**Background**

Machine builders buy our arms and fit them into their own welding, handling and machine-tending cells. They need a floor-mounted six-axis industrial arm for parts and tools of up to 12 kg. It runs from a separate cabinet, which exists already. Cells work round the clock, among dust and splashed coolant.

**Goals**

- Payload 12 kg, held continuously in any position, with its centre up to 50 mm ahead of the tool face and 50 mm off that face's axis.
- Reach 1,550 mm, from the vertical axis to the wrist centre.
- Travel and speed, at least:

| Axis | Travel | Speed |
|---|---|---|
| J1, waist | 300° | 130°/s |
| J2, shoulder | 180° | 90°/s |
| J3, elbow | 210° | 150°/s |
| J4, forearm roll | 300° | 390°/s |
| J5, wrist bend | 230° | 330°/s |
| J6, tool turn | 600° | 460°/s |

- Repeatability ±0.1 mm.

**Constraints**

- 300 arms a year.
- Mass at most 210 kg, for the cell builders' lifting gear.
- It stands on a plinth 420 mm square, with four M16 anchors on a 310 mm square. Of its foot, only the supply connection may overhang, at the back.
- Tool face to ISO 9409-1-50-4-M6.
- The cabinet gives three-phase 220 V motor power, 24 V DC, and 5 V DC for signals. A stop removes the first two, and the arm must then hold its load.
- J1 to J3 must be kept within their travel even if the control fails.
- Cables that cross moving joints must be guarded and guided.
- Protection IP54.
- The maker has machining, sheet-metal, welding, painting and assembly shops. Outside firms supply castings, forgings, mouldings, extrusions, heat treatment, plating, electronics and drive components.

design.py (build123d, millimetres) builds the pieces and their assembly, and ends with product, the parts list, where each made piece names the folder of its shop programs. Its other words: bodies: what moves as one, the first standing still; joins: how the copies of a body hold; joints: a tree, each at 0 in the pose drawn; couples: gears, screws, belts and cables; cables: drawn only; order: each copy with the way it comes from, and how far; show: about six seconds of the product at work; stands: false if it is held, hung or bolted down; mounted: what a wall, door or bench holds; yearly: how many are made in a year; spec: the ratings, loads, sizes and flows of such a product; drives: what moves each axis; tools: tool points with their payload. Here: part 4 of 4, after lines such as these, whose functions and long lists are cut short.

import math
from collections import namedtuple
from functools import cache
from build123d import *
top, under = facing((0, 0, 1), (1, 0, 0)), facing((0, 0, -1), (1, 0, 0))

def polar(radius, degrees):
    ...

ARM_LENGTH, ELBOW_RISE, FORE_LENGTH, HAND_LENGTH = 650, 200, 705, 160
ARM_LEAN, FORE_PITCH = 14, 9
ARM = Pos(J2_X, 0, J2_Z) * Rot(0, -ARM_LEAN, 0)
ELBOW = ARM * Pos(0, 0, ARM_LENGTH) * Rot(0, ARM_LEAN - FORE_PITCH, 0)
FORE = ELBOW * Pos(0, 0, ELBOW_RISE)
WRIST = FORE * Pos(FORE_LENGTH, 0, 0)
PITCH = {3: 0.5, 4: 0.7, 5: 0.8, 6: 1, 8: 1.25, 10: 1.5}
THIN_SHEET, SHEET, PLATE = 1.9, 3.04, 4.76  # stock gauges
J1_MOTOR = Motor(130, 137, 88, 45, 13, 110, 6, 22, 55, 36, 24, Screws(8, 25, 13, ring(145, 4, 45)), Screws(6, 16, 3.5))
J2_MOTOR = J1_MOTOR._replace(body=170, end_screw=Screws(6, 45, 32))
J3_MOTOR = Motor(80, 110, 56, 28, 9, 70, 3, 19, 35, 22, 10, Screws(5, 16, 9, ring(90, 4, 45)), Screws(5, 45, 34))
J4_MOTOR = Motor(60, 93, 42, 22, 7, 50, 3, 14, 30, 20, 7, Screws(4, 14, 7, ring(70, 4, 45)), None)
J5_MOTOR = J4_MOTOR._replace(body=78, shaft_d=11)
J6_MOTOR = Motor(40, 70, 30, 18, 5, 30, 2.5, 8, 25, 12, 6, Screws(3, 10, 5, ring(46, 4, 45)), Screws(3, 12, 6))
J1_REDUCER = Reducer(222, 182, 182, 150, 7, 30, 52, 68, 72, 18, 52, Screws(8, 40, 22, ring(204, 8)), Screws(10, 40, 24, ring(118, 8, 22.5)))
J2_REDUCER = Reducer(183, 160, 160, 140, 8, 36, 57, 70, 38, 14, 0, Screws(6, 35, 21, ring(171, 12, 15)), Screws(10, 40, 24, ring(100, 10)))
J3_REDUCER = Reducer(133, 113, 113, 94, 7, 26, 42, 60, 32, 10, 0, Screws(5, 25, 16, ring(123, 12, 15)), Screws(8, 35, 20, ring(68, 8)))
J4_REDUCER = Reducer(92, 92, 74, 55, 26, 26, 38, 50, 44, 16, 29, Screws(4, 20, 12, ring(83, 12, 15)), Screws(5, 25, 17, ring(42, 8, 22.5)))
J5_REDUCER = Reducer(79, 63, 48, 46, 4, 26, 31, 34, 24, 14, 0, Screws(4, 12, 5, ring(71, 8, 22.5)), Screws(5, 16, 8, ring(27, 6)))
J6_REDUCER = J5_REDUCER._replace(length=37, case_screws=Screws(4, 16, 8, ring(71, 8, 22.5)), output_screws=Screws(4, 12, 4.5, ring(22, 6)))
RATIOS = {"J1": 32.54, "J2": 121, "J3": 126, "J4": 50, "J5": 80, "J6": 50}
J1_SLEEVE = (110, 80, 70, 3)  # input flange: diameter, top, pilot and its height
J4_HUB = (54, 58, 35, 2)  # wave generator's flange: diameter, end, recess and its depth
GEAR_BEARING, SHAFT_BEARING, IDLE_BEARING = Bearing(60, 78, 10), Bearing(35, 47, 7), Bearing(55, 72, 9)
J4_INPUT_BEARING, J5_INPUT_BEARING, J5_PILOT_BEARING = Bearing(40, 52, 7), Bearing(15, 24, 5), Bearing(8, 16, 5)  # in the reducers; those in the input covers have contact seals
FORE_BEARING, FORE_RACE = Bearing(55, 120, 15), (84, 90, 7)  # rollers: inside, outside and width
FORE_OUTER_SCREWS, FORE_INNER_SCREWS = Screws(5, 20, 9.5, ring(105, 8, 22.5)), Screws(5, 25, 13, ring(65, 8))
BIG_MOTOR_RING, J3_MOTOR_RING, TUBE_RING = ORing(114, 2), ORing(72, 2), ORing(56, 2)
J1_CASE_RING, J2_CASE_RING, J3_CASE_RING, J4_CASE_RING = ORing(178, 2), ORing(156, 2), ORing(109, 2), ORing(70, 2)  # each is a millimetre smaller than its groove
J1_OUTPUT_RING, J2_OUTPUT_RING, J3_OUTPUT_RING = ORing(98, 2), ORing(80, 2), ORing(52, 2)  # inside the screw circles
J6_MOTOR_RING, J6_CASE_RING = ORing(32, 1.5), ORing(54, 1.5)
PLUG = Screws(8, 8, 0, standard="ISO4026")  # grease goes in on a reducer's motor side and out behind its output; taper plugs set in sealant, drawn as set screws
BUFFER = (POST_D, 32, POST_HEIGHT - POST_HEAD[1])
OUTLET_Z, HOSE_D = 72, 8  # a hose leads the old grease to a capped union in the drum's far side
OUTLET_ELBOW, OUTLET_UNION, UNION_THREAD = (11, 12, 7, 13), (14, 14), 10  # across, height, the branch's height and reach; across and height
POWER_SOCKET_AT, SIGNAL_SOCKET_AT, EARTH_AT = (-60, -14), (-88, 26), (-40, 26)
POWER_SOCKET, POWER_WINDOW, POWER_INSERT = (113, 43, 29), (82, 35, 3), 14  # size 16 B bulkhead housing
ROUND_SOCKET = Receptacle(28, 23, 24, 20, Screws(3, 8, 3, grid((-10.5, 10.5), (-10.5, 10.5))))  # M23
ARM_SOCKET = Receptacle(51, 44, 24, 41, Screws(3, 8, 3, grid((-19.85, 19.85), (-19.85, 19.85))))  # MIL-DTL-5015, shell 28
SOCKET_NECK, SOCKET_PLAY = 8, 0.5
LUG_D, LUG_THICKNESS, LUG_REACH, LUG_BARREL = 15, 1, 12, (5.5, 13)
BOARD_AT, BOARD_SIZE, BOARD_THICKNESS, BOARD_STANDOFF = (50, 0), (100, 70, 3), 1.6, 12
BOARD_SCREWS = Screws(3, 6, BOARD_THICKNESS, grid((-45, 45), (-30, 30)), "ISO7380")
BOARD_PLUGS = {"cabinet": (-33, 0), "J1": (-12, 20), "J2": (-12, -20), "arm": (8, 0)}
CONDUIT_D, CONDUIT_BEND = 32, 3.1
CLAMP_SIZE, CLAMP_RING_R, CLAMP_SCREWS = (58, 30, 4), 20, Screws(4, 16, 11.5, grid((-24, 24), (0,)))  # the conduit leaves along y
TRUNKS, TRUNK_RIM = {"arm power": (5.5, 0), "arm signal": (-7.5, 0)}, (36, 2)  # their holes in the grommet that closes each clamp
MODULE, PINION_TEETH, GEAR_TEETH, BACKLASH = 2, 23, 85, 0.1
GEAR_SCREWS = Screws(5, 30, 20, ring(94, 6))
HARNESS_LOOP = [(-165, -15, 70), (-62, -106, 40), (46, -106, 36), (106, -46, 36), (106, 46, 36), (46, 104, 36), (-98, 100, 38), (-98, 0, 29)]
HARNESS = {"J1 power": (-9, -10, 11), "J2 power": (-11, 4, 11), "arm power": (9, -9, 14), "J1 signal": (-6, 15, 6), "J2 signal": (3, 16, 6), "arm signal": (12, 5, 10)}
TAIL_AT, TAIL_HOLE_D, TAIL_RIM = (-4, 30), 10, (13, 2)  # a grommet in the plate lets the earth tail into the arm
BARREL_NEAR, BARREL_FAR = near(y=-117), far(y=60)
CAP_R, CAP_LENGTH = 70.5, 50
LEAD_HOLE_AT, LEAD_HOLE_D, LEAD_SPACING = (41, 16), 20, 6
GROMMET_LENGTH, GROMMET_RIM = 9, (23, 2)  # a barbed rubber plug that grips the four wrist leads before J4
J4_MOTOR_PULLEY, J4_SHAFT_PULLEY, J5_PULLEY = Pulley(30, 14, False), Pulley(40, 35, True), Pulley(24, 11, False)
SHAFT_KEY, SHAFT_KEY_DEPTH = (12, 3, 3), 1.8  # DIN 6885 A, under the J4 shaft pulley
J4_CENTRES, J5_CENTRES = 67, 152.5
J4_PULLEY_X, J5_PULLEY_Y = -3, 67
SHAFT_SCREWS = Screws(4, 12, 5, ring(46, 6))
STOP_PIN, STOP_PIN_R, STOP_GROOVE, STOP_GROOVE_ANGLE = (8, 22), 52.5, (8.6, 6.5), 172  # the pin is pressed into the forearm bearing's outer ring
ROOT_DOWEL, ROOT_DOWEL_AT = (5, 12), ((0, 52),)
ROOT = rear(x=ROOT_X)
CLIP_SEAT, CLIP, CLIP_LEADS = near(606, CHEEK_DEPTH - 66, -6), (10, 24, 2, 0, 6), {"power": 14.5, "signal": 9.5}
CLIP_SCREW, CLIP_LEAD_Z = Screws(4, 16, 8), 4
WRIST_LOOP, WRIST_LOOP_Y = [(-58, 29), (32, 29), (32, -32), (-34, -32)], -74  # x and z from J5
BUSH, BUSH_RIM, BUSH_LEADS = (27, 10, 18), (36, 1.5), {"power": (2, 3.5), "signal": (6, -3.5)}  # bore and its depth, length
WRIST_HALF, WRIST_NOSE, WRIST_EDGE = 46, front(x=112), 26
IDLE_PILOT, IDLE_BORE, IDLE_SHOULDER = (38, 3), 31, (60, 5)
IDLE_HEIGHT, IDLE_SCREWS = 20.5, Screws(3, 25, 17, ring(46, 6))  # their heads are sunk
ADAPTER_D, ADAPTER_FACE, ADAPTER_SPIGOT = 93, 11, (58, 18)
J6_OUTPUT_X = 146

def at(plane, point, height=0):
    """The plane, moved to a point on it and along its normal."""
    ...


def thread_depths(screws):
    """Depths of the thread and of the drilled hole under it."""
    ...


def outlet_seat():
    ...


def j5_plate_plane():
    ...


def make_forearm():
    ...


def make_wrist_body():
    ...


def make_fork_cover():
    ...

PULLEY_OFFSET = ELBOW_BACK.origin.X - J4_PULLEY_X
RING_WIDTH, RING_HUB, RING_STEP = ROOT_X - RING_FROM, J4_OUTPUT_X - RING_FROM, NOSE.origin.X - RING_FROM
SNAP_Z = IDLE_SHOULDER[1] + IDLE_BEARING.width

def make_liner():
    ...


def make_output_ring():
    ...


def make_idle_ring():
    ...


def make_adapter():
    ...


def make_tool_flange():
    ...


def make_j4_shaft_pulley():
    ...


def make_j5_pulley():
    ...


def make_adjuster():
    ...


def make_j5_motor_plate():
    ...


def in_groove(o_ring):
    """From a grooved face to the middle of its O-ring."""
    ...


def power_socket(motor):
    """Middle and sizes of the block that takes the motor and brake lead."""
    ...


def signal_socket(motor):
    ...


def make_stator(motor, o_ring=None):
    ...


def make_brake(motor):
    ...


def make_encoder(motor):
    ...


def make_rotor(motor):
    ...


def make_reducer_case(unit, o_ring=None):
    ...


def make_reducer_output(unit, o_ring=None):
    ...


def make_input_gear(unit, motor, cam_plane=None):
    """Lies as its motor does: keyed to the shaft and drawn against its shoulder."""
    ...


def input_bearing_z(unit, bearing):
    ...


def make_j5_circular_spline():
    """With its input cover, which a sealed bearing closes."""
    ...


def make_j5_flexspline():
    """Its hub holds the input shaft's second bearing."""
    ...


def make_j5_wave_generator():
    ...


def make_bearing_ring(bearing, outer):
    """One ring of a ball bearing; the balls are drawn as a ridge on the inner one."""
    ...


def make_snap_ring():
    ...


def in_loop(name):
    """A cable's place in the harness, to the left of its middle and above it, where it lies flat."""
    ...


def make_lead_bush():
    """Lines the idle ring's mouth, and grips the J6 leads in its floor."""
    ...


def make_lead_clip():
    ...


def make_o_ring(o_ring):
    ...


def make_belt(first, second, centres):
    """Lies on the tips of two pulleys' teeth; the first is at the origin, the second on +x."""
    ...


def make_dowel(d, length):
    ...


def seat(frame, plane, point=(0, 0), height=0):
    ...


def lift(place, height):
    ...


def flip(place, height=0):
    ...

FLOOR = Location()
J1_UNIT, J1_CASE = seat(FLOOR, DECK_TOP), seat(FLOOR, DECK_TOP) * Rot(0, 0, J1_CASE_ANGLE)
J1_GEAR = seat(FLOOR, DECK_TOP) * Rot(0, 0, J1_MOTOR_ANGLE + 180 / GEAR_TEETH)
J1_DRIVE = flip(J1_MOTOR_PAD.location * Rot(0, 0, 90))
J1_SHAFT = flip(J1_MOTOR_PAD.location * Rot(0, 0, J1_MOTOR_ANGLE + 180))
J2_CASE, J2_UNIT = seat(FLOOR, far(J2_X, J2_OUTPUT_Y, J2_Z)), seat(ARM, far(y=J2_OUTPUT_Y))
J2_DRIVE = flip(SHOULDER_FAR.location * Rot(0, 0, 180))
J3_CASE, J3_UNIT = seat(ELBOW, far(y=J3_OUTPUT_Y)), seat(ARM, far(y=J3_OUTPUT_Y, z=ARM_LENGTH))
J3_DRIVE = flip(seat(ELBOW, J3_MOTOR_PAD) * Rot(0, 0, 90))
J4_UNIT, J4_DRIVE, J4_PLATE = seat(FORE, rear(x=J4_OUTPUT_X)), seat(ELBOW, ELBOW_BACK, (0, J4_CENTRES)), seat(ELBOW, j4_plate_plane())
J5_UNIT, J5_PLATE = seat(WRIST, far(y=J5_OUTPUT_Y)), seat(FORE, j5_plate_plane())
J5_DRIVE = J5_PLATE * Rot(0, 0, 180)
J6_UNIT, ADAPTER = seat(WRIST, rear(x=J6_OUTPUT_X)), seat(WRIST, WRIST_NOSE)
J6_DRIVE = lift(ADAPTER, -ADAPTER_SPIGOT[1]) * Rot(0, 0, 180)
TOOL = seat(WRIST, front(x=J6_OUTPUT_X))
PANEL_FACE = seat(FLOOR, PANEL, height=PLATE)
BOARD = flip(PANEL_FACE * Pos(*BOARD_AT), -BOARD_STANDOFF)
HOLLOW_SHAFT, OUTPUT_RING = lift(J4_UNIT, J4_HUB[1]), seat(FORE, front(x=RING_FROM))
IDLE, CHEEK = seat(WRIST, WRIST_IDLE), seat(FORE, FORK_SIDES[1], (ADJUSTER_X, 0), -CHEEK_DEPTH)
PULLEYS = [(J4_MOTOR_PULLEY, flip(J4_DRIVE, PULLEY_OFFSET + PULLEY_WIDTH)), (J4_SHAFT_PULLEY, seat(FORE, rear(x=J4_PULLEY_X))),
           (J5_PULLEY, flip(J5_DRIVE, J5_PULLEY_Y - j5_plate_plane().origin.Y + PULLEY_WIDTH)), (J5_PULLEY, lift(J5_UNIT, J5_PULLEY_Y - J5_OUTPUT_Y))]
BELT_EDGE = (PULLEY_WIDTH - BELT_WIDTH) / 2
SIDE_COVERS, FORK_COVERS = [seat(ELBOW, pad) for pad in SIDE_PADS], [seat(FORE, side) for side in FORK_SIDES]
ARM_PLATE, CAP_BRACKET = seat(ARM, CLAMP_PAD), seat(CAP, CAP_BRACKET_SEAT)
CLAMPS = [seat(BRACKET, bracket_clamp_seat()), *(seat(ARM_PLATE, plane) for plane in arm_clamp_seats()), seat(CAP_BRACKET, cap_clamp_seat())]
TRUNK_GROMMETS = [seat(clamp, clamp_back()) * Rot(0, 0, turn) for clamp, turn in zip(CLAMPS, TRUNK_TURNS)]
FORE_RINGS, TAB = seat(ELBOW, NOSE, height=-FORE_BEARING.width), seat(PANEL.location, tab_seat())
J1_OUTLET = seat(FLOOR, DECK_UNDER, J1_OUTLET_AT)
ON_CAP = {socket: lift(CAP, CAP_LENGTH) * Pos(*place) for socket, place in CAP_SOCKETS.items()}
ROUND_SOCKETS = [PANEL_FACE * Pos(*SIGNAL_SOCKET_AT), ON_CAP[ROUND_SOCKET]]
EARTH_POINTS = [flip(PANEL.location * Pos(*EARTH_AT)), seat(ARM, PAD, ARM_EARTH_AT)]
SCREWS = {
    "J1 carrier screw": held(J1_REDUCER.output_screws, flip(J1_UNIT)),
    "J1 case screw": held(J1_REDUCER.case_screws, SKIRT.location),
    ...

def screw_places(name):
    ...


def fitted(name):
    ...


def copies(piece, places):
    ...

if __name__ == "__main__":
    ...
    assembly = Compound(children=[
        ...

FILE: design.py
        PULLEYS[1][1] * make_j4_shaft_pulley(),  # J4 shaft pulley-1
        lift(J4_PLATE, PULLEY_OFFSET + BELT_EDGE) * make_belt(J4_MOTOR_PULLEY, J4_SHAFT_PULLEY, J4_CENTRES),  # J4 belt-1
        FORE_RINGS * Pos(0, -STOP_PIN_R) * make_dowel(*STOP_PIN),  # Stop pin-1
        OUTPUT_RING * make_output_ring(),  # Output ring-1
        seat(FORE, ROOT) * make_liner(),  # Liner-1
        OUTPUT_RING * Pos(*ROOT_DOWEL_AT[0], RING_WIDTH - ROOT_DOWEL[1] / 2) * make_dowel(*ROOT_DOWEL),  # Root dowel-1
        FORE * make_forearm(),  # Forearm-1
        *copies(make_fork_cover(), FORK_COVERS),  # Fork cover
        J5_PLATE * make_j5_motor_plate(),  # J5 motor plate-1
        CHEEK * make_adjuster(),  # Adjuster-1
        J5_DRIVE * make_stator(J5_MOTOR),  # J5 stator-1
        J5_DRIVE * make_brake(J5_MOTOR),  # J5 brake-1
        J5_DRIVE * make_encoder(J5_MOTOR),  # J5 encoder-1
        J5_DRIVE * make_rotor(J5_MOTOR),  # J5 rotor-1
        *copies(make_j5_pulley(), [place for _, place in PULLEYS[2:]]),  # J5 pulley

        lift(J5_PLATE, J5_PULLEY_Y - j5_plate_plane().origin.Y + BELT_EDGE) * make_belt(J5_PULLEY, J5_PULLEY, J5_CENTRES),  # J5 belt-1
        J5_UNIT * make_j5_circular_spline(),  # J5 circular spline-1
        J5_UNIT * make_j5_flexspline(),  # J5 flexspline-1
        J5_UNIT * make_j5_wave_generator(),  # J5 wave generator-1
        lift(J5_UNIT, input_bearing_z(J5_REDUCER, J5_INPUT_BEARING)) * make_bearing_ring(J5_INPUT_BEARING, False),  # J5 input bearing inner-1
        lift(J5_UNIT, input_bearing_z(J5_REDUCER, J5_INPUT_BEARING)) * make_bearing_ring(J5_INPUT_BEARING, True),  # J5 input bearing outer-1
        lift(J5_UNIT, J5_REDUCER.floor - J5_PILOT_BEARING.width) * make_bearing_ring(J5_PILOT_BEARING, False),  # J5 pilot bearing inner-1
        lift(J5_UNIT, J5_REDUCER.floor - J5_PILOT_BEARING.width) * make_bearing_ring(J5_PILOT_BEARING, True),  # J5 pilot bearing outer-1
        WRIST * make_wrist_body(),  # Wrist body-1
        IDLE * make_idle_ring(),  # Idle ring-1
        lift(IDLE, IDLE_SHOULDER[1]) * make_bearing_ring(IDLE_BEARING, False),  # Idle bearing inner-1
        lift(IDLE, IDLE_SHOULDER[1]) * make_bearing_ring(IDLE_BEARING, True),  # Idle bearing outer-1
        lift(IDLE, SNAP_Z) * make_snap_ring(),  # Snap ring-1
        lift(IDLE, IDLE_HEIGHT) * make_lead_bush(),  # Lead bush-1
        seat(FORE, CLIP_SEAT) * make_lead_clip(),  # Lead clip-1
        ADAPTER * make_adapter(),  # Adapter-1
        J6_DRIVE * make_stator(J6_MOTOR, J6_MOTOR_RING),  # J6 stator-1
        J6_DRIVE * in_groove(J6_MOTOR_RING) * make_o_ring(J6_MOTOR_RING),  # J6 motor O ring-1
        J6_DRIVE * make_brake(J6_MOTOR),  # J6 brake-1
        J6_DRIVE * make_encoder(J6_MOTOR),  # J6 encoder-1
        J6_DRIVE * make_rotor(J6_MOTOR),  # J6 rotor-1
        J6_DRIVE * make_input_gear(J6_REDUCER, J6_MOTOR, under(z=J6_OUTPUT_X - WRIST_NOSE.origin.X + ADAPTER_SPIGOT[1])),  # J6 wave generator-1
        J6_UNIT * make_reducer_case(J6_REDUCER, J6_CASE_RING),  # J6 circular spline-1
        lift(J6_UNIT, J6_REDUCER.flange_to) * in_groove(J6_CASE_RING) * make_o_ring(J6_CASE_RING),  # J6 case O ring-1
        J6_UNIT * make_reducer_output(J6_REDUCER),  # J6 flexspline-1
        TOOL * make_tool_flange(),  # Tool flange-1
        *fitted("J1 carrier screw"),  # J1 carrier screw
        *fitted("J1 case screw"),  # J1 case screw
        *fitted("J1 motor screw"),  # J1 motor screw
        *fitted("J1 shaft screw"),  # J1 shaft screw
        *fitted("Centre gear screw"),  # Centre gear screw
        *fitted("Tube screw"),  # Tube screw
        *fitted("Tie tab screw"),  # Tie tab screw
        *fitted("Closing screw"),  # Closing screw
        *fitted("Panel screw"),  # Panel screw
        *fitted("Socket screw"),  # Socket screw
        *fitted("Signal socket screw"),  # Signal socket screw
        *fitted("Earth screw"),  # Earth screw
        *fitted("Board screw"),  # Board screw
        *fitted("J1 stop screw"),  # J1 stop screw
        *fitted("J1 grease plug"),  # J1 grease plug
        *fitted("Tie post screw"),  # Tie post screw
        *fitted("J2 case screw"),  # J2 case screw
        *fitted("J2 output screw"),  # J2 output screw
        *fitted("J2 motor screw"),  # J2 motor screw
        *fitted("J2 shaft screw"),  # J2 shaft screw
        *fitted("J2 grease plug"),  # J2 grease plug
        *fitted("J2 drain plug"),  # J2 drain plug
        *fitted("J2 stop screw"),  # J2 stop screw
        *fitted("Bracket screw"),  # Bracket screw
        *fitted("Turret clamp screw"),  # Turret clamp screw
        *fitted("Clamp plate screw"),  # Clamp plate screw
        *fitted("Arm clamp screw"),  # Arm clamp screw
        *fitted("Arm earth screw"),  # Arm earth screw
        *fitted("Shoulder cap screw"),  # Shoulder cap screw
        *fitted("Head cap screw"),  # Head cap screw
        *fitted("Pad screw"),  # Pad screw
        *fitted("Pad top screw"),  # Pad top screw
        *fitted("J3 stop screw"),  # J3 stop screw
        *fitted("J3 case screw"),  # J3 case screw
        *fitted("J3 output screw"),  # J3 output screw
        *fitted("J3 motor screw"),  # J3 motor screw
        *fitted("J3 shaft screw"),  # J3 shaft screw
        *fitted("J3 grease plug"),  # J3 grease plug
        *fitted("J3 drain plug"),  # J3 drain plug
        *fitted("Motor cap screw"),  # Motor cap screw
        *fitted("Cap power screw"),  # Cap power screw
        *fitted("Cap signal screw"),  # Cap signal screw
        *fitted("Cap bracket screw"),  # Cap bracket screw
        *fitted("Cap clamp screw"),  # Cap clamp screw
        *fitted("Side cover screw"),  # Side cover screw
        *fitted("Rear cover screw"),  # Rear cover screw
        *fitted("J4 case screw"),  # J4 case screw
        *fitted("J4 output screw"),  # J4 output screw
        *fitted("Forearm bearing screw"),  # Forearm bearing screw
        *fitted("Output ring screw"),  # Output ring screw
        *fitted("J4 motor screw"),  # J4 motor screw
        *fitted("J4 plate screw"),  # J4 plate screw
        *fitted("Hollow shaft screw"),  # Hollow shaft screw
        *fitted("J4 motor set screw"),  # J4 motor set screw
        *fitted("J4 shaft set screw"),  # J4 shaft set screw
        *fitted("Root screw"),  # Root screw
        *fitted("J5 case screw"),  # J5 case screw
        *fitted("J5 output screw"),  # J5 output screw
        *fitted("J5 motor screw"),  # J5 motor screw
        *fitted("J5 plate screw"),  # J5 plate screw
        *fitted("J5 motor set screw"),  # J5 motor set screw
        *fitted("J5 input set screw"),  # J5 input set screw
        *fitted("Adjuster screw"),  # Adjuster screw
        *fitted("Jack screw"),  # Jack screw
        *fitted("Idle ring screw"),  # Idle ring screw
        *fitted("Clip screw"),  # Clip screw
        *fitted("Fork cover screw"),  # Fork cover screw
        *fitted("J6 case screw"),  # J6 case screw
        *fitted("J6 output screw"),  # J6 output screw
        *fitted("J6 motor screw"),  # J6 motor screw
        *fitted("J6 shaft screw"),  # J6 shaft screw
    ])


# The product's description


def point(frame, *local):
    return [round(v, 3) for v in (frame * Pos(*local)).position]


def way(frame, *local):
    return [round(v, 6) for v in (frame * Pos(*(local or (0, 0, 1)))).position - frame.position]


def every(*names):
    """All copies of the pieces or screws named."""
    count = {"Standoff": len(BOARD_SCREWS.points), "Side cover": 2, "Fork cover": 2, "Core plug": 2, "Motor nut": 2 * len(J4_MOTOR.screws.points)}
    return [f"{name}-{k + 1}" for name in names for k in range(len(screw_places(name)) if name in SCREWS else count.get(name, 1))]


def made(name, material, finish):
    return {name: {"folder": name.lower().replace(" ", "_"), "material": material, "finish": finish}}


def threads(plane, screws, depth=0):
    depth = depth or thread_depths(screws)[0]
    return [{"male": False, "d": screws.m, "pitch": PITCH[screws.m], "from": point(plane.location, *p, 0), "to": point(plane.location, *p, -depth)} for p in screws.points]


def unit(sold_as, **parts):
    """The parts of one bought unit, each with its grams, finish and tapped holes."""
    return {name.replace("_", " "): {"bought": sold_as, "material": "steel", "grams": grams, "finish": finish, **({"threads": holes[0]} if holes else {})} for name, (grams, finish, *holes) in parts.items()}


def servo(axis, motor, rating, grams):
    shaft_end = [threads(top(z=motor.shaft), motor.end_screw)] if motor.end_screw else []
    shares = {"stator": (0.63, MOTOR_BLACK), "rotor": (0.22, "steel", *shaft_end), "brake": (0.1, "copper"), "encoder": (0.05, MOTOR_BLACK)}
    return unit(f"AC servo motor {motor.frame} frame {rating} 220 V, shaft seal, 24 V brake, 17-bit absolute encoder", **{f"{axis}_{part}": (round(share * grams), *rest) for part, (share, *rest) in shares.items()})


def bearing(name, sold_as, grams):
    return unit(sold_as, **{f"{name}_inner": (grams // 2, "steel"), f"{name}_outer": (grams // 2, "steel")})


def fitting(sold_as, m, length, grams):
    return {"bought": sold_as, "material": "brass", "finish": "nickel", "grams": grams, "threads": [{"male": True, "d": m, "pitch": PITCH[m], "from": [0, 0, 0], "to": [0, 0, -length]}]}


ORANGE, SILVER, MOTOR_BLACK = "#e8590c paint", "#b4bcc8 paint", "#2e3033 paint"
IRON, CAST_ALLOY, BAR_ALLOY, SHEET_ALLOY, GEAR_STEEL = "ductile iron", "aluminium A356", "aluminium 6061-T6", "aluminium 5052-H32", "case-hardening steel 16MnCr5"
PAINTED_SCREWS = ("Shoulder cap screw", "Head cap screw", "Pad screw", "Pad top screw", "Side cover screw", "Rear cover screw", "Fork cover screw", "Root screw", "J2 stop screw")
O_RINGS = {"Tube O ring": TUBE_RING, "Motor O ring": BIG_MOTOR_RING, "J3 motor O ring": J3_MOTOR_RING, "J1 case O ring": J1_CASE_RING, "J2 case O ring": J2_CASE_RING, "J3 case O ring": J3_CASE_RING,
           "J4 case O ring": J4_CASE_RING, "J1 carrier O ring": J1_OUTPUT_RING, "J2 carrier O ring": J2_OUTPUT_RING, "J3 carrier O ring": J3_OUTPUT_RING, "J6 motor O ring": J6_MOTOR_RING, "J6 case O ring": J6_CASE_RING}
J4_SOLD_AS = "hollow strain wave reducer size 25 50:1, gear set with input cover, sealed input bearing and shaft seal"
J5_SOLD_AS = "strain wave reducer size 17 80:1, closed unit with its input shaft in two sealed bearings"

PIECES = {
    **made("Base", IRON, SILVER), **made("Turret", IRON, ORANGE), **made("Lower arm", IRON, ORANGE),
    **made("Elbow housing", CAST_ALLOY, ORANGE), **made("Forearm", CAST_ALLOY, ORANGE), **made("Wrist body", CAST_ALLOY, ORANGE),
    **made("Pad cover", CAST_ALLOY, ORANGE), **made("Motor cap", CAST_ALLOY, ORANGE), **made("Rear cover", CAST_ALLOY, ORANGE),
    **made("Side cover", CAST_ALLOY, ORANGE), **made("Fork cover", CAST_ALLOY, ORANGE),
    **made("Shoulder cap", SHEET_ALLOY, ORANGE), **made("Head cap", SHEET_ALLOY, ORANGE),
    **made("Closing plate", "steel DC01", "zinc steel"), **made("Connector plate", "mild steel S235", "zinc steel"), **made("Cable bracket", "mild steel S235", "zinc steel"),
    **made("J4 motor plate", "mild steel S235", "zinc steel"), **made("J5 motor plate", "mild steel S235", "zinc steel"),
    **made("Tie post", "mild steel S235", "zinc steel"), **made("Tie tab", "mild steel S235", "zinc steel"),
    **made("Stop post", "alloy steel 42CrMo4", ORANGE), **made("Adjuster", "steel C45", "blackened steel"),
    **made("Cable tube", "steel C45", "blackened steel"), **made("Hollow shaft", "steel C45", "blackened steel"), **made("Idle ring", "steel C45", "blackened steel"),
    **made("Centre gear", GEAR_STEEL, "steel"), **made("Pinion", GEAR_STEEL, "steel"),
    **made("Liner", BAR_ALLOY, "anodised aluminium"), **made("Shaft spacer", "steel C45", "blackened steel"),
    **made("Output ring", BAR_ALLOY, ORANGE), **made("Adapter", BAR_ALLOY, "#1e2022 anodised aluminium"),
    **made("J4 motor pulley", BAR_ALLOY, "aluminium"), **made("J4 shaft pulley", BAR_ALLOY, "aluminium"), **made("J5 pulley", BAR_ALLOY, "aluminium"),
    **made("Tool flange", "alloy steel 42CrMo4", "nickel"), **made("Encoder board", "FR4", "green plastic"),
    **made("Clamp plate", "mild steel S235", "zinc steel"), **made("Cap bracket", "mild steel S235", "zinc steel"),
    **servo("J1", J1_MOTOR, "1.5 kW 4.8 Nm", 7400), **servo("J2", J2_MOTOR, "2 kW 6.4 Nm", 9000), **servo("J3", J3_MOTOR, "750 W 2.4 Nm", 2900),
    **servo("J4", J4_MOTOR, "400 W 1.27 Nm", 1500), **servo("J5", J5_MOTOR, "200 W 0.64 Nm", 1150), **servo("J6", J6_MOTOR, "100 W 0.32 Nm", 600),
    **unit("hollow cycloidal reducer size 50C 32.54:1", J1_reducer_case=(6000, "steel"), J1_carrier=(7600, "steel", threads(under(), J1_REDUCER.output_screws)),
           J1_input_sleeve=(1200, "steel", threads(top(z=J1_SLEEVE[1]), GEAR_SCREWS, J1_SLEEVE[1] - J1_REDUCER.length - 1))),
    **unit("cycloidal reducer size 60N 121:1", J2_reducer_case=(2600, "steel"), J2_carrier=(5900, "steel", threads(under(), J2_REDUCER.output_screws)), J2_input_gear=(430, "steel")),
    **unit("cycloidal reducer size 25N 126:1", J3_reducer_case=(1350, "steel"), J3_carrier=(2250, "steel", threads(under(), J3_REDUCER.output_screws)), J3_input_gear=(240, "steel")),
    **unit(J4_SOLD_AS, J4_circular_spline=(480, "steel"), J4_flexspline=(260, "steel", threads(under(), J4_REDUCER.output_screws)),
           J4_wave_generator=(340, "steel", threads(top(z=J4_HUB[1]), SHAFT_SCREWS, J4_HUB[1] - J4_REDUCER.length - 1))),
    **bearing("J4_input_bearing", J4_SOLD_AS, 34), "J4 seal": {"bought": J4_SOLD_AS, "material": "rubber NBR", "finish": "black rubber", "grams": 9},
    **unit("crossed roller bearing 55 x 120 x 15, sealed, with mounting holes and a pin hole", Forearm_bearing_outer=(600, "steel"),
           Forearm_bearing_inner=(400, "steel", threads(top(z=FORE_BEARING.width), FORE_INNER_SCREWS, FORE_BEARING.width))),
    **bearing("J5_input_bearing", J5_SOLD_AS, 8), **bearing("J5_pilot_bearing", J5_SOLD_AS, 4),
    **unit(J5_SOLD_AS, J5_circular_spline=(420, "steel"), J5_flexspline=(170, "steel", threads(under(), J5_REDUCER.output_screws)), J5_wave_generator=(110, "steel")),
    **unit("strain wave reducer size 17 50:1", J6_circular_spline=(390, "blackened steel"), J6_flexspline=(170, "steel", threads(under(), J6_REDUCER.output_screws)), J6_wave_generator=(100, "steel")),
    **bearing("Gear_bearing", "ball bearing 6812 C3 60 x 78 x 10", 104), **bearing("Shaft_bearing", "ball bearing 6807-2RS C3 35 x 47 x 7", 30), **bearing("Idle_bearing", "ball bearing 6811-2RS C3 55 x 72 x 9", 82),
    **{name: {"bought": f"ORING {o_ring.bore}x{o_ring.cord}", "material": "rubber NBR", "finish": "black rubber"} for name, o_ring in O_RINGS.items()},
    **{name: {"bought": f"{s.standard} M{s.m}x{s.length}", "finish": ORANGE if name in PAINTED_SCREWS else "zinc steel" if name == "J6 output screw" else "blackened steel"} for name, (s, _) in SCREWS.items()},
    "Tube seal": {"bought": "radial shaft seal 50 x 65 x 8", "material": "rubber NBR", "finish": "black rubber", "grams": 18},
    "J4 belt": {"bought": "timing belt HTD 310-5M-9", "material": "rubber CR", "finish": "black rubber", "grams": 11},
    "J5 belt": {"bought": "timing belt HTD 425-5M-9", "material": "rubber CR", "finish": "black rubber", "grams": 15},
    "Snap ring": {"bought": "retaining ring circlip DIN 471 55 x 2", "material": "spring steel", "finish": "blackened steel", "grams": 11, "flexible": True},
    **{name: {"bought": "cable tie 200 x 4.8", "material": "nylon PA66", "finish": "black plastic", "grams": 1, "flexible": True} for name in ("Base tie", "Turret tie")},
    "Lead grommet": {"bought": "split strain relief grommet for four leads, 20 hole", "material": "rubber NBR", "finish": "black rubber", "grams": 4},
    "Lead bush": {"bought": "split strain relief grommet for two leads, with a flared collar, 31 hole", "material": "rubber NBR", "finish": "black rubber", "grams": 10},
    "Lead clip": {"bought": "split cable clamp for two 4 mm leads, M4", "material": "nylon PA66", "finish": "black plastic", "grams": 2},
    "Stop buffer": {"bought": "polyurethane buffer bush {} x {} x {}, 92 Shore A".format(*BUFFER), "material": "polyurethane rubber", "finish": "#e8590c plastic", "grams": 9},
    "Shaft key": {"bought": "parallel key DIN 6885 A {1} x {2} x {0}".format(*SHAFT_KEY), "material": "steel", "finish": "steel", "grams": 0.8},
    "Core plug": {"bought": "cup plug DIN 443 30", "material": "steel", "finish": ORANGE, "grams": 10},
    "Pinion washer": {"bought": "shaft end washer 6.6 x 30 x 3", "material": "steel", "finish": "blackened steel", "grams": 16},
    "Earth lug": {"bought": "ring terminal M8 for 4 mm2, bent 90 degrees", "material": "copper", "finish": "zinc steel", "grams": 3},
    "Lock washer": {"bought": "serrated lock washer DIN 6798 A 8.4", "material": "spring steel", "finish": "zinc steel", "grams": 0.7},
    "Earth nut": {"bought": "ISO4032 M8"}, "Motor nut": {"bought": "ISO4032 M4"}, "Earth washer": {"bought": "ISO7089 M8"}, "Standoff": {"bought": f"STANDOFF M3x{BOARD_STANDOFF}"},
    "Stop pin": {"bought": "hardened dowel pin ISO 8734 {} x {}".format(*STOP_PIN), "material": "hardened steel", "finish": "steel", "grams": 9},
    "Root dowel": {"bought": "ISO2338 {}x{}".format(*ROOT_DOWEL)},
    "Power socket": {"bought": "modular heavy-duty connector size 16 B, four modules, 6 poles 40 A, 16 poles 16 A, 8 poles 10 A and PE, 400 V, bulkhead housing", "material": "aluminium", "finish": "grey paint", "grams": 260},
    "Round socket": {"bought": "M23 circular connector, 17 poles, square-flange receptacle", "material": "brass", "finish": "nickel", "grams": 60},
    "Arm power socket": {"bought": "circular power connector, insert 28-11, 4 poles 23 A and 18 poles 13 A, 500 V, square-flange receptacle", "material": "aluminium", "finish": "nickel", "grams": 85},
    "Conduit clamp": {"bought": f"split swivel clamp for {CONDUIT_D} mm corrugated conduit, two M4", "material": "nylon PA66", "finish": "black plastic", "grams": 30},
    "Trunk grommet": {"bought": f"split strain relief grommet for two cables, {CONDUIT_D} hole", "material": "rubber NBR", "finish": "black rubber", "grams": 8},
    "Tail grommet": {"bought": f"split strain relief grommet for one lead, {TAIL_HOLE_D} hole", "material": "rubber NBR", "finish": "black rubber", "grams": 1},
    "Outlet elbow": fitting("elbow hose fitting M8 for 8 mm hose", PLUG.m, PLUG.length, 12), "Outlet union": fitting("hose union M10 for 8 mm hose, with cap", UNION_THREAD, SOCKET_NECK, 16),
}


MOTOR_NUTS = {"J4": every("Motor nut")[:4], "J5": every("Motor nut")[4:]}


def motor_case(axis):
    return every(f"{axis} stator", f"{axis} brake", f"{axis} encoder", f"{axis} motor screw") + MOTOR_NUTS.get(axis, [])


BODIES = {
    "base": [],
    "turret": [*every("Turret", "J1 reducer case", "J1 case O ring", "J1 case screw", "Gear bearing outer", "Tube seal", "J1 grease plug", "Tie post", "Tie post screw", "Turret tie", "Cable bracket", "Bracket screw", "Conduit clamp", "Trunk grommet", "Turret clamp screw",
                      "J2 reducer case", "J2 case O ring", "J2 case screw", "J2 grease plug", "J2 stop screw"), *motor_case("J1"), *motor_case("J2"), "Motor O ring-1", "Motor O ring-2", "Stop post-1", "Stop post-2", "Stop buffer-1", "Stop buffer-2"],
    "lower arm": [*every("Lower arm", "J2 carrier", "J2 carrier O ring", "J2 output screw", "Shoulder cap", "Shoulder cap screw", "Head cap", "Head cap screw", "Pad cover", "Pad screw", "Pad top screw",
                         "J3 carrier", "J3 carrier O ring", "J3 output screw", "J3 stop screw", "J2 drain plug", "J3 drain plug", "Core plug", "Clamp plate", "Clamp plate screw", "Arm clamp screw", "Tail grommet", "Arm earth screw"),
                  "Stop post-3", "Stop buffer-3", "Conduit clamp-2", "Conduit clamp-3", "Trunk grommet-2", "Trunk grommet-3", "Earth lug-2", "Lock washer-2"],
    "elbow": [*every("Elbow housing", "J3 reducer case", "J3 case O ring", "J3 case screw", "J3 motor O ring", "J3 grease plug", "Motor cap", "Motor cap screw", "Rear cover", "Rear cover screw", "Side cover",
                     "Side cover screw", "J4 circular spline", "J4 case screw", "Shaft bearing outer", "J4 motor plate", "J4 plate screw", "J4 belt", "Stop pin", "Lead grommet",
                     "J4 case O ring", "J4 input bearing outer", "Forearm bearing outer", "Forearm bearing screw", "Cap power screw", "Cap signal screw", "Cap bracket", "Cap bracket screw", "Cap clamp screw"),
              *motor_case("J3"), *motor_case("J4"), "Round socket-2", "Arm power socket-1", "Conduit clamp-4", "Trunk grommet-4"],
    "forearm": [*every("Forearm", "J4 flexspline", "Output ring", "J4 output screw", "Liner", "Root dowel", "Root screw", "Fork cover", "Fork cover screw", "J5 motor plate", "J5 plate screw", "Adjuster",
                       "Adjuster screw", "Jack screw", "J5 belt", "J5 circular spline", "J5 case screw", "Idle bearing outer",
                       "J4 seal", "Forearm bearing inner", "Output ring screw", "J5 input bearing outer", "Lead clip", "Clip screw"), *motor_case("J5")],
    "wrist": [*every("Wrist body", "J5 flexspline", "J5 output screw", "Idle ring", "Idle ring screw", "Idle bearing inner", "Snap ring", "Adapter", "J6 circular spline", "J6 case screw",
                     "J6 motor O ring", "J6 case O ring", "J5 pilot bearing outer", "Lead bush"), *motor_case("J6")],
    "flange": every("Tool flange", "J6 flexspline", "J6 output screw"),
    "J1 input": every("Centre gear", "J1 input sleeve", "Centre gear screw", "Gear bearing inner"),
    "J1 rotor": every("J1 rotor", "Pinion", "Pinion washer", "J1 shaft screw"),
    "J2 rotor": every("J2 rotor", "J2 input gear", "J2 shaft screw"),
    "J3 rotor": every("J3 rotor", "J3 input gear", "J3 shaft screw"),
    "J4 input": every("Hollow shaft", "J4 wave generator", "Hollow shaft screw", "Shaft bearing inner", "Shaft spacer", "J4 shaft pulley", "J4 shaft set screw", "Shaft key", "J4 input bearing inner"),
    "J4 rotor": every("J4 rotor", "J4 motor pulley", "J4 motor set screw"),
    "J5 input": [*every("J5 wave generator", "J5 input set screw", "J5 input bearing inner", "J5 pilot bearing inner"), "J5 pulley-2"],
    "J5 rotor": [*every("J5 rotor", "J5 motor set screw"), "J5 pulley-1"],
    "J6 rotor": every("J6 rotor", "J6 wave generator", "J6 shaft screw"),
}


def hinge(name, on, moves, place, *limits):
    return {"name": name, "type": "hinge", "on": on, "moves": moves, "at": point(place, 0, 0, 0), "axis": way(place), **({"range": list(limits)} if limits else {})}


J3_POSE = ARM_LEAN - FORE_PITCH
JOINTS = [
    hinge("J1", "base", "turret", J1_UNIT, -170, 170),
    hinge("J2", "turret", "lower arm", J2_UNIT, ARM_LEAN - 60, ARM_LEAN + 140),
    hinge("J3", "lower arm", "elbow", J3_UNIT, -155 - J3_POSE, 80 - J3_POSE),
    hinge("J4", "elbow", "forearm", lift(FORE_RINGS, FORE_BEARING.width / 2), -170, 170),
    hinge("J5", "forearm", "wrist", J5_UNIT, -130, 130),
    hinge("J6", "wrist", "flange", TOOL, -360, 360),
    hinge("J1 input", "turret", "J1 input", lift(J1_GEAR, J1_SLEEVE[1])),
    hinge("J1 rotor", "turret", "J1 rotor", flip(J1_SHAFT)),
    hinge("J2 rotor", "turret", "J2 rotor", flip(J2_DRIVE)),
    hinge("J3 rotor", "elbow", "J3 rotor", flip(J3_DRIVE)),
    hinge("J4 input", "elbow", "J4 input", flip(HOLLOW_SHAFT)),
    hinge("J4 rotor", "elbow", "J4 rotor", flip(J4_DRIVE)),
    hinge("J5 input", "forearm", "J5 input", lift(J5_UNIT, J5_REDUCER.flange_to)),
    hinge("J5 rotor", "forearm", "J5 rotor", J5_DRIVE),
    hinge("J6 rotor", "wrist", "J6 rotor", J6_DRIVE),
]


def reduced(follows, drive, sign, first, second):
    return {"follows": follows, "drive": drive, "ratio": sign * RATIOS[drive], "between": every(first, second), "unit": True}


COUPLES = [
    reduced("J1 input", "J1", -1, "J1 input sleeve", "J1 carrier"),
    {"follows": "J1 rotor", "drive": "J1 input", "ratio": -GEAR_TEETH / PINION_TEETH, "between": ["Pinion-1", "Centre gear-1"]},
    reduced("J2 rotor", "J2", 1, "J2 input gear", "J2 carrier"),
    reduced("J3 rotor", "J3", -1, "J3 input gear", "J3 carrier"),
    reduced("J4 input", "J4", -1, "J4 wave generator", "J4 flexspline"),
    {"follows": "J4 rotor", "drive": "J4 input", "between": ["J4 motor pulley-1", "J4 shaft pulley-1"], "belt": "J4 belt-1"},
    reduced("J5 input", "J5", -1, "J5 wave generator", "J5 flexspline"),
    {"follows": "J5 rotor", "drive": "J5 input", "between": ["J5 pulley-1", "J5 pulley-2"], "belt": "J5 belt-1"},
    reduced("J6 rotor", "J6", -1, "J6 wave generator", "J6 flexspline"),
]

# At each joint, after the losses of its gearing: Nm for good, Nm at peak, degrees a second
DRIVES = [{"joint": axis, "by": every(f"{axis} stator", f"{axis} rotor"), "rated": rated, "peak": peak, "speed": speed, "brake": True}
          for axis, rated, peak, speed in (("J1", 450, 1200, 145), ("J2", 600, 1500, 105), ("J3", 240, 610, 170), ("J4", 50, 125, 441), ("J5", 29, 56, 375), ("J6", 11, 33, 522))]


def put(names, direction, travel):
    return {"put": [name if name[0] == "@" or name[-2] == "-" else f"{name}-1" for name in names.split(", ")], "from": list(direction), "travel": travel}


def first(names):
    return {"put": put(names, (), 0)["put"]}


def driven(*names):
    """Screws, driven face by face."""
    steps = []
    for name in names:
        screws, faces = SCREWS[name]
        count = len(screws.points)
        steps += [{"put": every(name)[k * count:(k + 1) * count], "from": way(face), "travel": screws.length + 2} for k, face in enumerate(faces)]
    return steps


def along_scallops(run=140):
    """The root screws come in beside the forearm's neck, on a straight bit."""
    names = every("Root screw")
    return [{"put": names[2 * k:2 * k + 2], "path": [way(FORE, run, 0, 0), way(FORE, 0, *polar(60, 45 + 90 * k))]} for k in range(4)]


def group(name, *steps):
    return {"group": name, "steps": list(steps)}


def whole(axis):
    return first(", ".join(f"{axis} {part}" for part in ("stator", "rotor", "brake", "encoder")))


def stop(number, direction):
    """A post takes its buffer on the bench, and is then set in its seat."""
    name = f"stop {number}"
    return group(name, first(f"Stop post-{number}"), put(f"Stop buffer-{number}", [-v for v in direction], 40)), put(f"@{name}", direction, 25)


def clamped(number):
    """A clamp takes its grommet, and is then set on its seat."""
    name, place = f"clamp {number}", CLAMPS[number - 1]
    return group(name, first(f"Conduit clamp-{number}"), put(f"Trunk grommet-{number}", way(place, 0, -1, 0), 15)), put(f"@{name}", way(place), 15)


UP, DOWN, NEAR, FAR, BACK = (0, 0, 1), (0, 0, -1), (0, -1, 0), (0, 1, 0), (-1, 0, 0)
AHEAD, BEHIND = way(FORE, 1, 0, 0), way(FORE, -1, 0, 0)
# Each belt is an endless one, slipped on while its motor plate is slid in
# Cables are drawn in before the ties, the closing plate and the covers; the order lists no cables
ORDER = [
    group("centre gear", first("Centre gear"), put("Gear bearing inner, Gear bearing outer", UP, 15)),
    group("J1 reducer", first("J1 reducer case, J1 carrier, J1 input sleeve"), put("J1 case O ring", UP, 40), put("J1 carrier O ring", DOWN, 20), put("@centre gear", UP, 20), *driven("Centre gear screw")),
    group("foot", first("Base"), *stop(4, UP), *driven("J1 stop screw"), put("Outlet elbow", DOWN, 80), put("Outlet union", FAR, 15)),
    group("pedestal", first("Turret"), put("Tube seal", DOWN, 90), put("@J1 reducer", DOWN, 80), *driven("J1 case screw"),
          put("@foot", DOWN, 110), *driven("J1 carrier screw"), put("Tube O ring", DOWN, 80), put("Cable tube", DOWN, 230), *driven("Tube screw"),
          put("Closing plate", DOWN, 20), *driven("Closing screw")),
    first("@pedestal"),
    group("J1 drive", whole("J1"), put("Motor O ring-1", DOWN, 60), put("Pinion", DOWN, 50), put("Pinion washer", DOWN, 10), *driven("J1 shaft screw")),
    put("@J1 drive", UP, 200), *driven("J1 motor screw", "J1 grease plug"), put("Tie post", UP, 160), *driven("Tie post screw"), {"put": ["Turret tie-1"], "in_place": "tied"},
    group("panel", first("Connector plate"), put(", ".join(every("Standoff")), BACK, 20), put("Power socket", BACK, 20), *driven("Socket screw"), put("Round socket-1", BACK, 15), *driven("Signal socket screw"),
          put("Earth lug", (1, 0, 0), 15), put("Lock washer", (1, 0, 0), 15), *driven("Earth screw"), put("Earth washer", BACK, 20), put("Earth nut", BACK, 20), put("Encoder board", (1, 0, 0), 15), *driven("Board screw"),
          put("Tie tab", (1, 0, 0), 30), *driven("Tie tab screw"), {"put": ["Base tie-1"], "in_place": "tied"}),
    put("@panel", BACK, 130), *driven("Panel screw"),
    put("Cable bracket", FAR, 30), *driven("Bracket screw"), *clamped(1), *driven("Turret clamp screw"),
    group("J2 reducer", first("J2 reducer case, J2 carrier"), put("J2 case O ring", FAR, 20), put("J2 carrier O ring", NEAR, 10)),
    put("@J2 reducer", NEAR, 60), *driven("J2 case screw", "J2 grease plug"), *stop(1, NEAR), *stop(2, NEAR), *driven("J2 stop screw"),
    group("arm", first("Lower arm"), put("Core plug-1, Core plug-2", FAR, 12)), put("@arm", NEAR, 60), *driven("J2 output screw", "J2 drain plug"), put("Shoulder cap", NEAR, 70), *driven("Shoulder cap screw"),
    put("Clamp plate", FAR, 15), *driven("Clamp plate screw"), put("Tail grommet", FAR, 15), *clamped(2), *clamped(3), *driven("Arm clamp screw"), *stop(3, FAR), *driven("J3 stop screw"),
    group("J2 drive", whole("J2"), put("Motor O ring-2", NEAR, 60), put("J2 input gear", NEAR, 50), *driven("J2 shaft screw")),
    put("@J2 drive", FAR, 100), *driven("J2 motor screw"),
    group("J3 reducer", first("J3 reducer case, J3 carrier"), put("J3 case O ring", FAR, 20), put("J3 carrier O ring", NEAR, 10)),
    group("elbow", first("Elbow housing"), put("@J3 reducer", NEAR, 60), *driven("J3 case screw", "J3 grease plug")),
    put("@elbow", FAR, 50), *driven("J3 output screw", "J3 drain plug"), put("Head cap", NEAR, 10), *driven("Head cap screw"),
    group("J3 drive", whole("J3"), put("J3 motor O ring", NEAR, 40), put("J3 input gear", NEAR, 35), *driven("J3 shaft screw")),
    put("@J3 drive", FAR, 180), *driven("J3 motor screw"),
    group("J4 reducer", first("J4 circular spline, J4 flexspline, J4 wave generator, J4 input bearing inner, J4 input bearing outer, J4 seal"), put("J4 case O ring", BEHIND, 20),
          put("Hollow shaft", BEHIND, 10), *driven("Hollow shaft screw")),
    group("forearm bearing", first("Forearm bearing inner, Forearm bearing outer"), put("Stop pin", AHEAD, 20)),
    put("@J4 reducer", AHEAD, 210), *driven("J4 case screw"), put("Shaft bearing inner, Shaft bearing outer", BEHIND, 35), put("@forearm bearing", AHEAD, 20), *driven("Forearm bearing screw"),
    put("Output ring", AHEAD, 15), *driven("Output ring screw", "J4 output screw"), put("Liner", AHEAD, 230), put("Root dowel", AHEAD, 15),
    group("J4 drive", whole("J4"), put("J4 motor plate", BEHIND, 35), *driven("J4 motor screw"), put(", ".join(MOTOR_NUTS["J4"]), BEHIND, 8),
          put("J4 motor pulley", BEHIND, 25), *driven("J4 motor set screw")),
    put("Shaft spacer", BEHIND, 28), put("Shaft key", FAR, 10), put("J4 shaft pulley", BEHIND, 20), *driven("J4 shaft set screw"), put("@J4 drive", BEHIND, 140), *driven("J4 plate screw"), {"put": ["J4 belt-1"], "in_place": "wound"},
    group("J5 reducer", first("J5 circular spline, J5 flexspline, J5 wave generator, J5 input bearing inner, J5 input bearing outer, J5 pilot bearing inner, J5 pilot bearing outer"),
          put("J5 pulley-2", FAR, 20), *driven("J5 input set screw")),
    group("J5 drive", whole("J5"), put("J5 motor plate", FAR, 35), *driven("J5 motor screw"), put(", ".join(MOTOR_NUTS["J5"]), FAR, 8),
          put("J5 pulley-1", FAR, 20), *driven("J5 motor set screw")),
    group("J6 drive", whole("J6"), put("J6 motor O ring", AHEAD, 30), put("Adapter", AHEAD, 30), *driven("J6 motor screw"), put("J6 wave generator", AHEAD, 30), *driven("J6 shaft screw")),
    put("Forearm", AHEAD, 20), *along_scallops(),
    put("Wrist body", AHEAD, 120), put("@J5 reducer", FAR, 40), *driven("J5 case screw", "J5 output screw"),
    put("Idle ring", NEAR, 30), *driven("Idle ring screw"), put("Idle bearing inner, Idle bearing outer", NEAR, 20), put("Snap ring", NEAR, 12),
    put("@J5 drive", FAR, 125), *driven("J5 plate screw"), put("Adjuster", FAR, 15), *driven("Adjuster screw", "Jack screw"), {"put": ["J5 belt-1"], "in_place": "wound"},
    group("J6 reducer", first("J6 circular spline, J6 flexspline"), put("J6 case O ring", BEHIND, 10)),
    put("@J6 drive", AHEAD, 115), put("@J6 reducer", AHEAD, 30), *driven("J6 case screw"), put("Tool flange", AHEAD, 10), *driven("J6 output screw"),
    put("Lead bush", NEAR, 25), put("Lead clip", NEAR, 15), *driven("Clip screw"), put("Fork cover-1", NEAR, 20), put("Fork cover-2", FAR, 20), *driven("Fork cover screw"),
    group("cap", first("Motor cap"), put("Round socket-2, Arm power socket", FAR, 15), *driven("Cap power screw", "Cap signal screw")), put("@cap", FAR, 45), *driven("Motor cap screw"),
    put("Cap bracket", FAR, 15), *driven("Cap bracket screw"), *clamped(4), *driven("Cap clamp screw"),
    put("Lead grommet", BEHIND, 35), put("Rear cover", BEHIND, 40), *driven("Rear cover screw"), put("Side cover-1", NEAR, 15), put("Side cover-2", FAR, 15), *driven("Side cover screw"),
    put("Earth lug-2", NEAR, 15), put("Lock washer-2", NEAR, 15), *driven("Arm earth screw"), put("Pad cover", NEAR, 15), *driven("Pad screw", "Pad top screw"),
]


def cable(d, *stretches, finish="black rubber", bend=None):
    """A cable through corners, each stretch (body, frame, corners); its bends have a radius of so many diameters."""
    corners = [(body, Vector(point(frame, *corner))) for body, frame, *rest in stretches for corner in rest]
    ways = [(b - a).normalized() for (_, a), (_, b) in zip(corners, corners[1:])]
    through = [(*corners[0], ways[0])]
    for (body, corner), before, after in zip(corners[1:], ways, ways[1:]):
        cut = (bend or CABLE_BEND) * d * math.tan(math.radians(before.get_angle(after)) / 2)
        through += [(body, corner - before * cut, before), (body, corner + after * cut, after)] if cut > 0.2 else [(body, corner, after)]
    through.append((*corners[-1], ways[-1]))
    return {"d": d, "finish": finish, "through": [[body, [round(v, 2) for v in at_point], [round(v, 4) for v in heading]] for body, at_point, heading in through]}


def plug(socket, dx=0, dy=0, dz=0, lead=0, across=0):
    """A point on one face of a motor's socket, or so far out from it."""
    middle, size = socket
    return tuple(middle + Vector(dx * (size.X / 2 + lead), dy * (size.Y / 2 + lead) + across, dz * (size.Z / 2 + lead)))


def into(body, drive, socket, lead, across=0, **face):
    return body, drive, plug(socket, lead=lead, across=across, **face), plug(socket, across=across, **face)

def from_power_socket(x, straight):
    return "base", PANEL_FACE * Pos(*POWER_SOCKET_AT), (x, 0, -POWER_INSERT), (x, 0, -POWER_INSERT - straight)


def from_board(name, height):
    return "base", BOARD * Pos(*BOARD_PLUGS[name]), (0, 0, BOARD_THICKNESS + PLUG_HEIGHT), (0, 0, height)


def beside(corners, left):
    """The inner corners of a path, moved so far to its left as seen from above."""
    normals = [Vector(a[1] - b[1], b[0] - a[0]).normalized() for a, b in zip(corners, corners[1:])]
    return [Vector(corner) + (a + b) * (left / (1 + a.dot(b))) for corner, a, b in zip(corners[1:], normals, normals[1:])]


def up_the_tube(name, lane_x, top_z):
    """Through the tie on the connector plate, once round under the deck, and up through J1 and the turret's tie to its first bend."""
    (x, y, _), (left, up) = HARNESS[name], in_loop(name)
    lane = (lane_x, *HARNESS_LOOP[0][1:])
    loop = [tuple(corner + Vector(0, 0, up)) for corner in (Vector(lane) + Vector(0, left), *beside([lane, *HARNESS_LOOP, (0, 0)], left))]
    return ("base", FLOOR, *loop, (x, y, loop[-1][2]), (x, y, 110)), ("turret", FLOOR, (x, y, 200), (x, y, top_z))


def in_grommet(number, name, *heights):
    return CLAMP_BODIES[number], TRUNK_GROMMETS[number], *((*TRUNKS[name], z) for z in heights)


def conduit(number, leaving, entering, *stretches):
    """From one clamp's grommet to the next one's; its first and last corners lie so far before their mouths."""
    start, end = ((CLAMP_BODIES[k], TRUNK_GROMMETS[k], (0, 0, -GROMMET_LENGTH), (0, 0, -CLAMP_SIZE[1] - lead)) for k, lead in ((number, leaving), (number + 1, entering)))
    return cable(CONDUIT_D, start, *stretches, (*end[:2], end[3], end[2]), finish="black plastic", bend=CONDUIT_BEND)


def in_conduit(number, name):
    """A trunk's way beside the middle of the conduit that starts at this clamp."""
    middle, side = CONDUITS[number]["through"], Vector(way(TRUNK_GROMMETS[number], *TRUNKS[name], 0))
    through = []
    for (_, _, last), (body, place, heading) in zip(middle, middle[1:-1]):
        before, after = Vector(last), Vector(heading)
        side -= (before + after) * (side.dot(after) / (1 + before.dot(after)))
        through.append([body, [round(v, 2) for v in Vector(place) + side], heading])
    return through


def trunk(name, from_base, to_cap):
    """From the base through both conduits to the cap, gripped in all four clamps."""
    d, inner = HARNESS[name][2], -GROMMET_LENGTH
    lower, on_arm, upper = (cable(d, *part)["through"] for part in ((*from_base, in_grommet(0, name, inner)), (in_grommet(1, name, inner), in_grommet(2, name, inner)), (in_grommet(3, name, inner), *to_cap)))
    return {"d": d, "finish": "black rubber", "through": lower + in_conduit(0, name) + on_arm + in_conduit(2, name) + upper}


def through_j4(nest, level):
    """From the elbow's room round the belt and along the liner; four leads lie two by two."""
    out, up = nest * LEAD_SPACING / 2, level * LEAD_SPACING / 2
    x, y, z = 52 + out + 7 * level, LEAD_HOLE_AT[0] + out, up - LEAD_HOLE_AT[1]
    return ("elbow", FORE, (x, y, -105), (x, y, z), (10, y, z), (-38 - out, y, z), (-38 - out, -out, up)), ("forearm", FORE, (60, -out, up), (420, -out, up))


def from_cap(x, z):
    return "elbow", ELBOW, (x, BARREL_FAR.origin.Y + CAP_LENGTH - SOCKET_NECK, z)


def power_lead(x, side, lane):
    return from_cap(x, 47 + lane / 2) + ((x, 84, 47 + lane / 2), (side, 72, 46 + lane), (side, 22, 46 + lane))


def signal_lead(z):
    return from_cap(-49, z) + ((-49, 14 + z, z), (-49, 14 + z, 44), (-8, 14 + z, 52), (24, 20 + z, 80))


def through_j5(name, left):
    """Out of the fork's window, through the clip, once round J5 under the cover, and in through the bush."""
    (x, z), y = BUSH_LEADS[name], WRIST_LOOP_Y
    clip_x, clip_y, clip_z = at(CLIP_SEAT, (0, CLIP_LEADS[name]), CLIP_LEAD_Z).origin
    loop = beside([(clip_x - FORE_LENGTH + 20, clip_z), *WRIST_LOOP, (WRIST_LOOP[-1][0], z)], left)
    return (("forearm", FORE, (468, -4, 4 * z), (505, -42, 4 * z), (550, clip_y, clip_z), (clip_x + 14, clip_y, clip_z), *((FORE_LENGTH + p.X, y, p.Y) for p in loop)),
            ("wrist", WRIST, (loop[-1].X, y, z), (x, y, z), (x, -44, z)))


# Rails, all from the cabinet: six drive outputs, 3 x 220 V (peak 27, 33, 14, 8, 5 and 3 A for J1 to J6); brakes 24 V 3.5 A; encoders 5 V 1 A.
# The two-channel stop circuit in the cabinet removes the drives' torque and the 24 V, so that all brakes close. Each drive there has its breaker and its overload trip.
# Power socket, two modules of 3 x 40 A + 4 x 10 A -> J1 lead, J2 lead (4 x 2.5 ETFE, 36 A) and the brake pairs of J1 to J4;
# two modules of 8 x 16 A -> the 12 phases of the arm's power trunk (J3 1.5, the others 0.5) and the brake pairs of J5 and J6.
# Power trunk -> upper cap socket (J3's phases and PE on its 23 A poles; 9 phases and 4 brake pairs on 17 of its 13 A poles) -> J3 to J6 leads (motor + brake pair).
# Earth: the socket's PE contact -> the stud on the connector plate, and through each motor lead's fourth core to its motor and the link that it is screwed to.
# The lower arm has no motor: a 2.5 mm2 tail from the power trunk's PE core goes to the earth screw under its pad cover.
# Signal socket -> encoder board (3.6 V backup cell) -> J1 and J2 encoder leads, and the signal trunk -> rear cap socket -> J3 to J6 encoder leads.
# The harness is made and tested whole, with its two conduits on: it is laid into the split clamps, and its base ends (socket modules 34 x 15, board plugs) are fed down the tube.
# The cap's sockets are wired on the bench. J3's two leads are long enough to be plugged with the cap held 120 off; J6's are plugged before its motor goes in.
# The six other leads from the cap part at in-line plugs under the side cover, so that the cap and the J4 belt come off; each is drawn in one length
CABLE_BEND, PLUG_HEIGHT = 3.2, 9
EARTH_WIRE = "#9ccc1e plastic"
CLAMP_BODIES = ("turret", "lower arm", "lower arm", "elbow")
# J2's conduit lies in a U along the back of its motor, and rolls over the motor as the arm leans forward; J3's follows the arm and the back of the barrel.
CONDUITS = {0: conduit(0, 18, 35, ("turret", FLOOR, (-69, 154, 415), (-28, 305, 456), (112, 252, 550)), ("lower arm", FLOOR, (64, -41, 578))),
            2: conduit(2, 10, 86, ("lower arm", ARM, (-118, -104, 652)))}
CABLES = [
    cable(11, from_power_socket(16, 24), *up_the_tube("J1 power", -238, 276), ("turret", FLOOR, (-140, -10, 276), (-140, 120, 276)), into("turret", J1_DRIVE, power_socket(J1_MOTOR), 72, dy=-1)),
    cable(11, from_power_socket(30, 20), *up_the_tube("J2 power", -240, 280), ("turret", FLOOR, (22, 50, 280), (24, 150, 280), (40, 185, 350)), into("turret", J2_DRIVE, power_socket(J2_MOTOR), 60, dy=1)),
    trunk("arm power", (from_power_socket(-2, 28), *up_the_tube("arm power", -240, 272), ("turret", FLOOR, (32, 6, 335)), in_grommet(0, "arm power", 48)),
          (in_grommet(3, "arm power", 65), ("elbow", ON_CAP[ARM_SOCKET], (-47, 38, 164), (0, 0, 38), (0, 0, ARM_SOCKET.height)))),
    cable(8, ("base", ROUND_SOCKETS[0], (0, 0, -SOCKET_NECK), (0, 0, -52)), from_board("cabinet", 38)[:2] + ((0, 0, 38), (0, 0, BOARD_THICKNESS + PLUG_HEIGHT)), finish="grey plastic"),
    cable(6, from_board("J1", 56), *up_the_tube("J1 signal", -230, 256), ("turret", FLOOR, (-124, 15, 256), (-126, 140, 256), (-126, 146, 350)), into("turret", J1_DRIVE, signal_socket(J1_MOTOR), 40, dy=-1), finish="grey plastic"),
    cable(6, from_board("J2", 60), *up_the_tube("J2 signal", -230, 253), ("turret", FLOOR, (37, 42, 253), (37, 135, 253), (58, 178, 315)), into("turret", J2_DRIVE, signal_socket(J2_MOTOR), 80, dy=1), finish="grey plastic"),
    trunk("arm signal", (from_board("arm", 43), *up_the_tube("arm signal", -248, 264), ("turret", FLOOR, (28, 30, 325)), in_grommet(0, "arm signal", 32)),
          (in_grommet(3, "arm signal", 58), ("elbow", ON_CAP[ROUND_SOCKET], (2, 32, 130), (0, 0, 52), (0, 0, ROUND_SOCKET.height)))),
    cable(7, from_cap(8, 34) + ((8, 78, 34), (46, 78, 14), (42, 91, -27), (0, 91, -46), (0, 67, -46))),
    cable(4, from_cap(-43, 0) + ((-43, 84, 0), (-43, 84, -26), (-20, 82, -57), (35, 79, -58)), into("elbow", J3_DRIVE, signal_socket(J3_MOTOR), 28, dy=1), finish="grey plastic"),
    cable(5, power_lead(6, 14, 0), ("elbow", ELBOW, (70, 34, 84)), into("elbow", J4_DRIVE, power_socket(J4_MOTOR), 24, dy=1)),
    cable(4, signal_lead(-6), ("elbow", ELBOW, (96, 25, 86)), into("elbow", J4_DRIVE, signal_socket(J4_MOTOR), 22, dy=1), finish="grey plastic"),
    cable(5, power_lead(-6, -14, 0), *through_j4(1, 1), into("forearm", J5_DRIVE, power_socket(J5_MOTOR), 30, dx=1)),
    cable(4, signal_lead(6), *through_j4(1, -1), into("forearm", J5_DRIVE, signal_socket(J5_MOTOR), 24, dx=1), finish="grey plastic"),
    cable(4, power_lead(0, 9, 7.5), *through_j4(-1, 1), *through_j5("power", 2.5), into("wrist", J6_DRIVE, power_socket(J6_MOTOR), 22, -3.5, dz=-1)),
    cable(4, signal_lead(0), *through_j4(-1, -1), *through_j5("signal", -2.5), ("wrist", WRIST, (12, -30, -3.5), (12, -21, -3.5)), finish="grey plastic"),
    cable(4, ("base", PANEL_FACE, *((EARTH_AT[0] - LUG_REACH, y, z) for y, z in ((-3, -POWER_INSERT), (-3, -34), (EARTH_AT[1], -34), (EARTH_AT[1], -PLATE - LUG_BARREL[1])))), finish=EARTH_WIRE),
    cable(4, ("lower arm", EARTH_POINTS[1], (-LUG_REACH, 0, LUG_BARREL[1]), (-LUG_REACH, 0, 30), (-LUG_REACH, 32, 30), (-LUG_REACH, 32, -20)),
          ("lower arm", ARM_PLATE, (*TAIL_AT, -20), (*TAIL_AT, 13)), finish=EARTH_WIRE),
    cable(HOSE_D, ("base", J1_OUTLET, (0, -OUTLET_ELBOW[3], OUTLET_ELBOW[2]), (0, -45, OUTLET_ELBOW[2])), ("base", outlet_seat().location, (0, 0, -45), (0, 0, -SOCKET_NECK)), finish="white plastic"),
    *CONDUITS.values(),
]

product = {
    "name": "Six-axis industrial arm, 12 kg, 1550 mm",
    "yearly": 300,
    "pieces": PIECES,
    "bodies": BODIES,
    "joins": [["Gear bearing inner-1", "Centre gear-1", "press"], ["Tube seal-1", "Turret-1", "press"],
              ["Shaft bearing inner-1", "Hollow shaft-1", "press"], ["Shaft key-1", "Hollow shaft-1", "press"], *([cup, "Lower arm-1", "press"] for cup in every("Core plug")),
              ["Lead bush-1", "Idle ring-1", "press"], ["Idle bearing inner-1", "Idle ring-1", "press"], ["Snap ring-1", "Idle ring-1", "snap"],
              ["Turret tie-1", "Tie post-1", "tie"], ["Base tie-1", "Tie tab-1", "tie"], ["Lead grommet-1", "Elbow housing-1", "press"], ["Liner-1", "Output ring-1", "glue"],
              *([f"Trunk grommet-{k + 1}", f"Conduit clamp-{k + 1}", "press"] for k in range(len(CLAMPS))), ["Tail grommet-1", "Clamp plate-1", "press"],
              ["Stop pin-1", "Forearm bearing outer-1", "press"], ["Root dowel-1", "Output ring-1", "press"], *([standoff, "Connector plate-1", "press"] for standoff in every("Standoff"))],
    "joints": JOINTS,
    "couples": COUPLES,
    "drives": DRIVES,
    "tools": [{"on": "Tool flange-1", "at": point(WRIST, HAND_LENGTH, 0, 0), "payload_kg": 12}],
    "cables": CABLES,
    "order": ORDER,
    "show": [{"move": {"J1": -50, "J2": 55, "J3": 5, "J5": 39}, "seconds": 1.2},
             {"move": {"J2": 70, "J3": 8, "J5": 21, "J6": 90}, "seconds": 0.6},
             {"move": {"J2": 30, "J3": -10, "J5": 79}, "seconds": 0.8},
             {"move": {"J1": 60, "J4": 90, "J5": -60, "J6": -180}, "seconds": 1.4},
             {"move": {"J2": 60, "J3": 20, "J4": -90, "J5": 70, "J6": 180}, "seconds": 1.2},
             {"move": {"J1": 0, "J2": 0, "J3": 0, "J4": 0, "J5": 0, "J6": 0}, "seconds": 1.2}],
    "stands": False,
    "mounted": ["Base-1"],
    "spec": {"grams": 170000, "volts": 220, "mates": [["Tool flange-1", "PCD 50"]]},
}
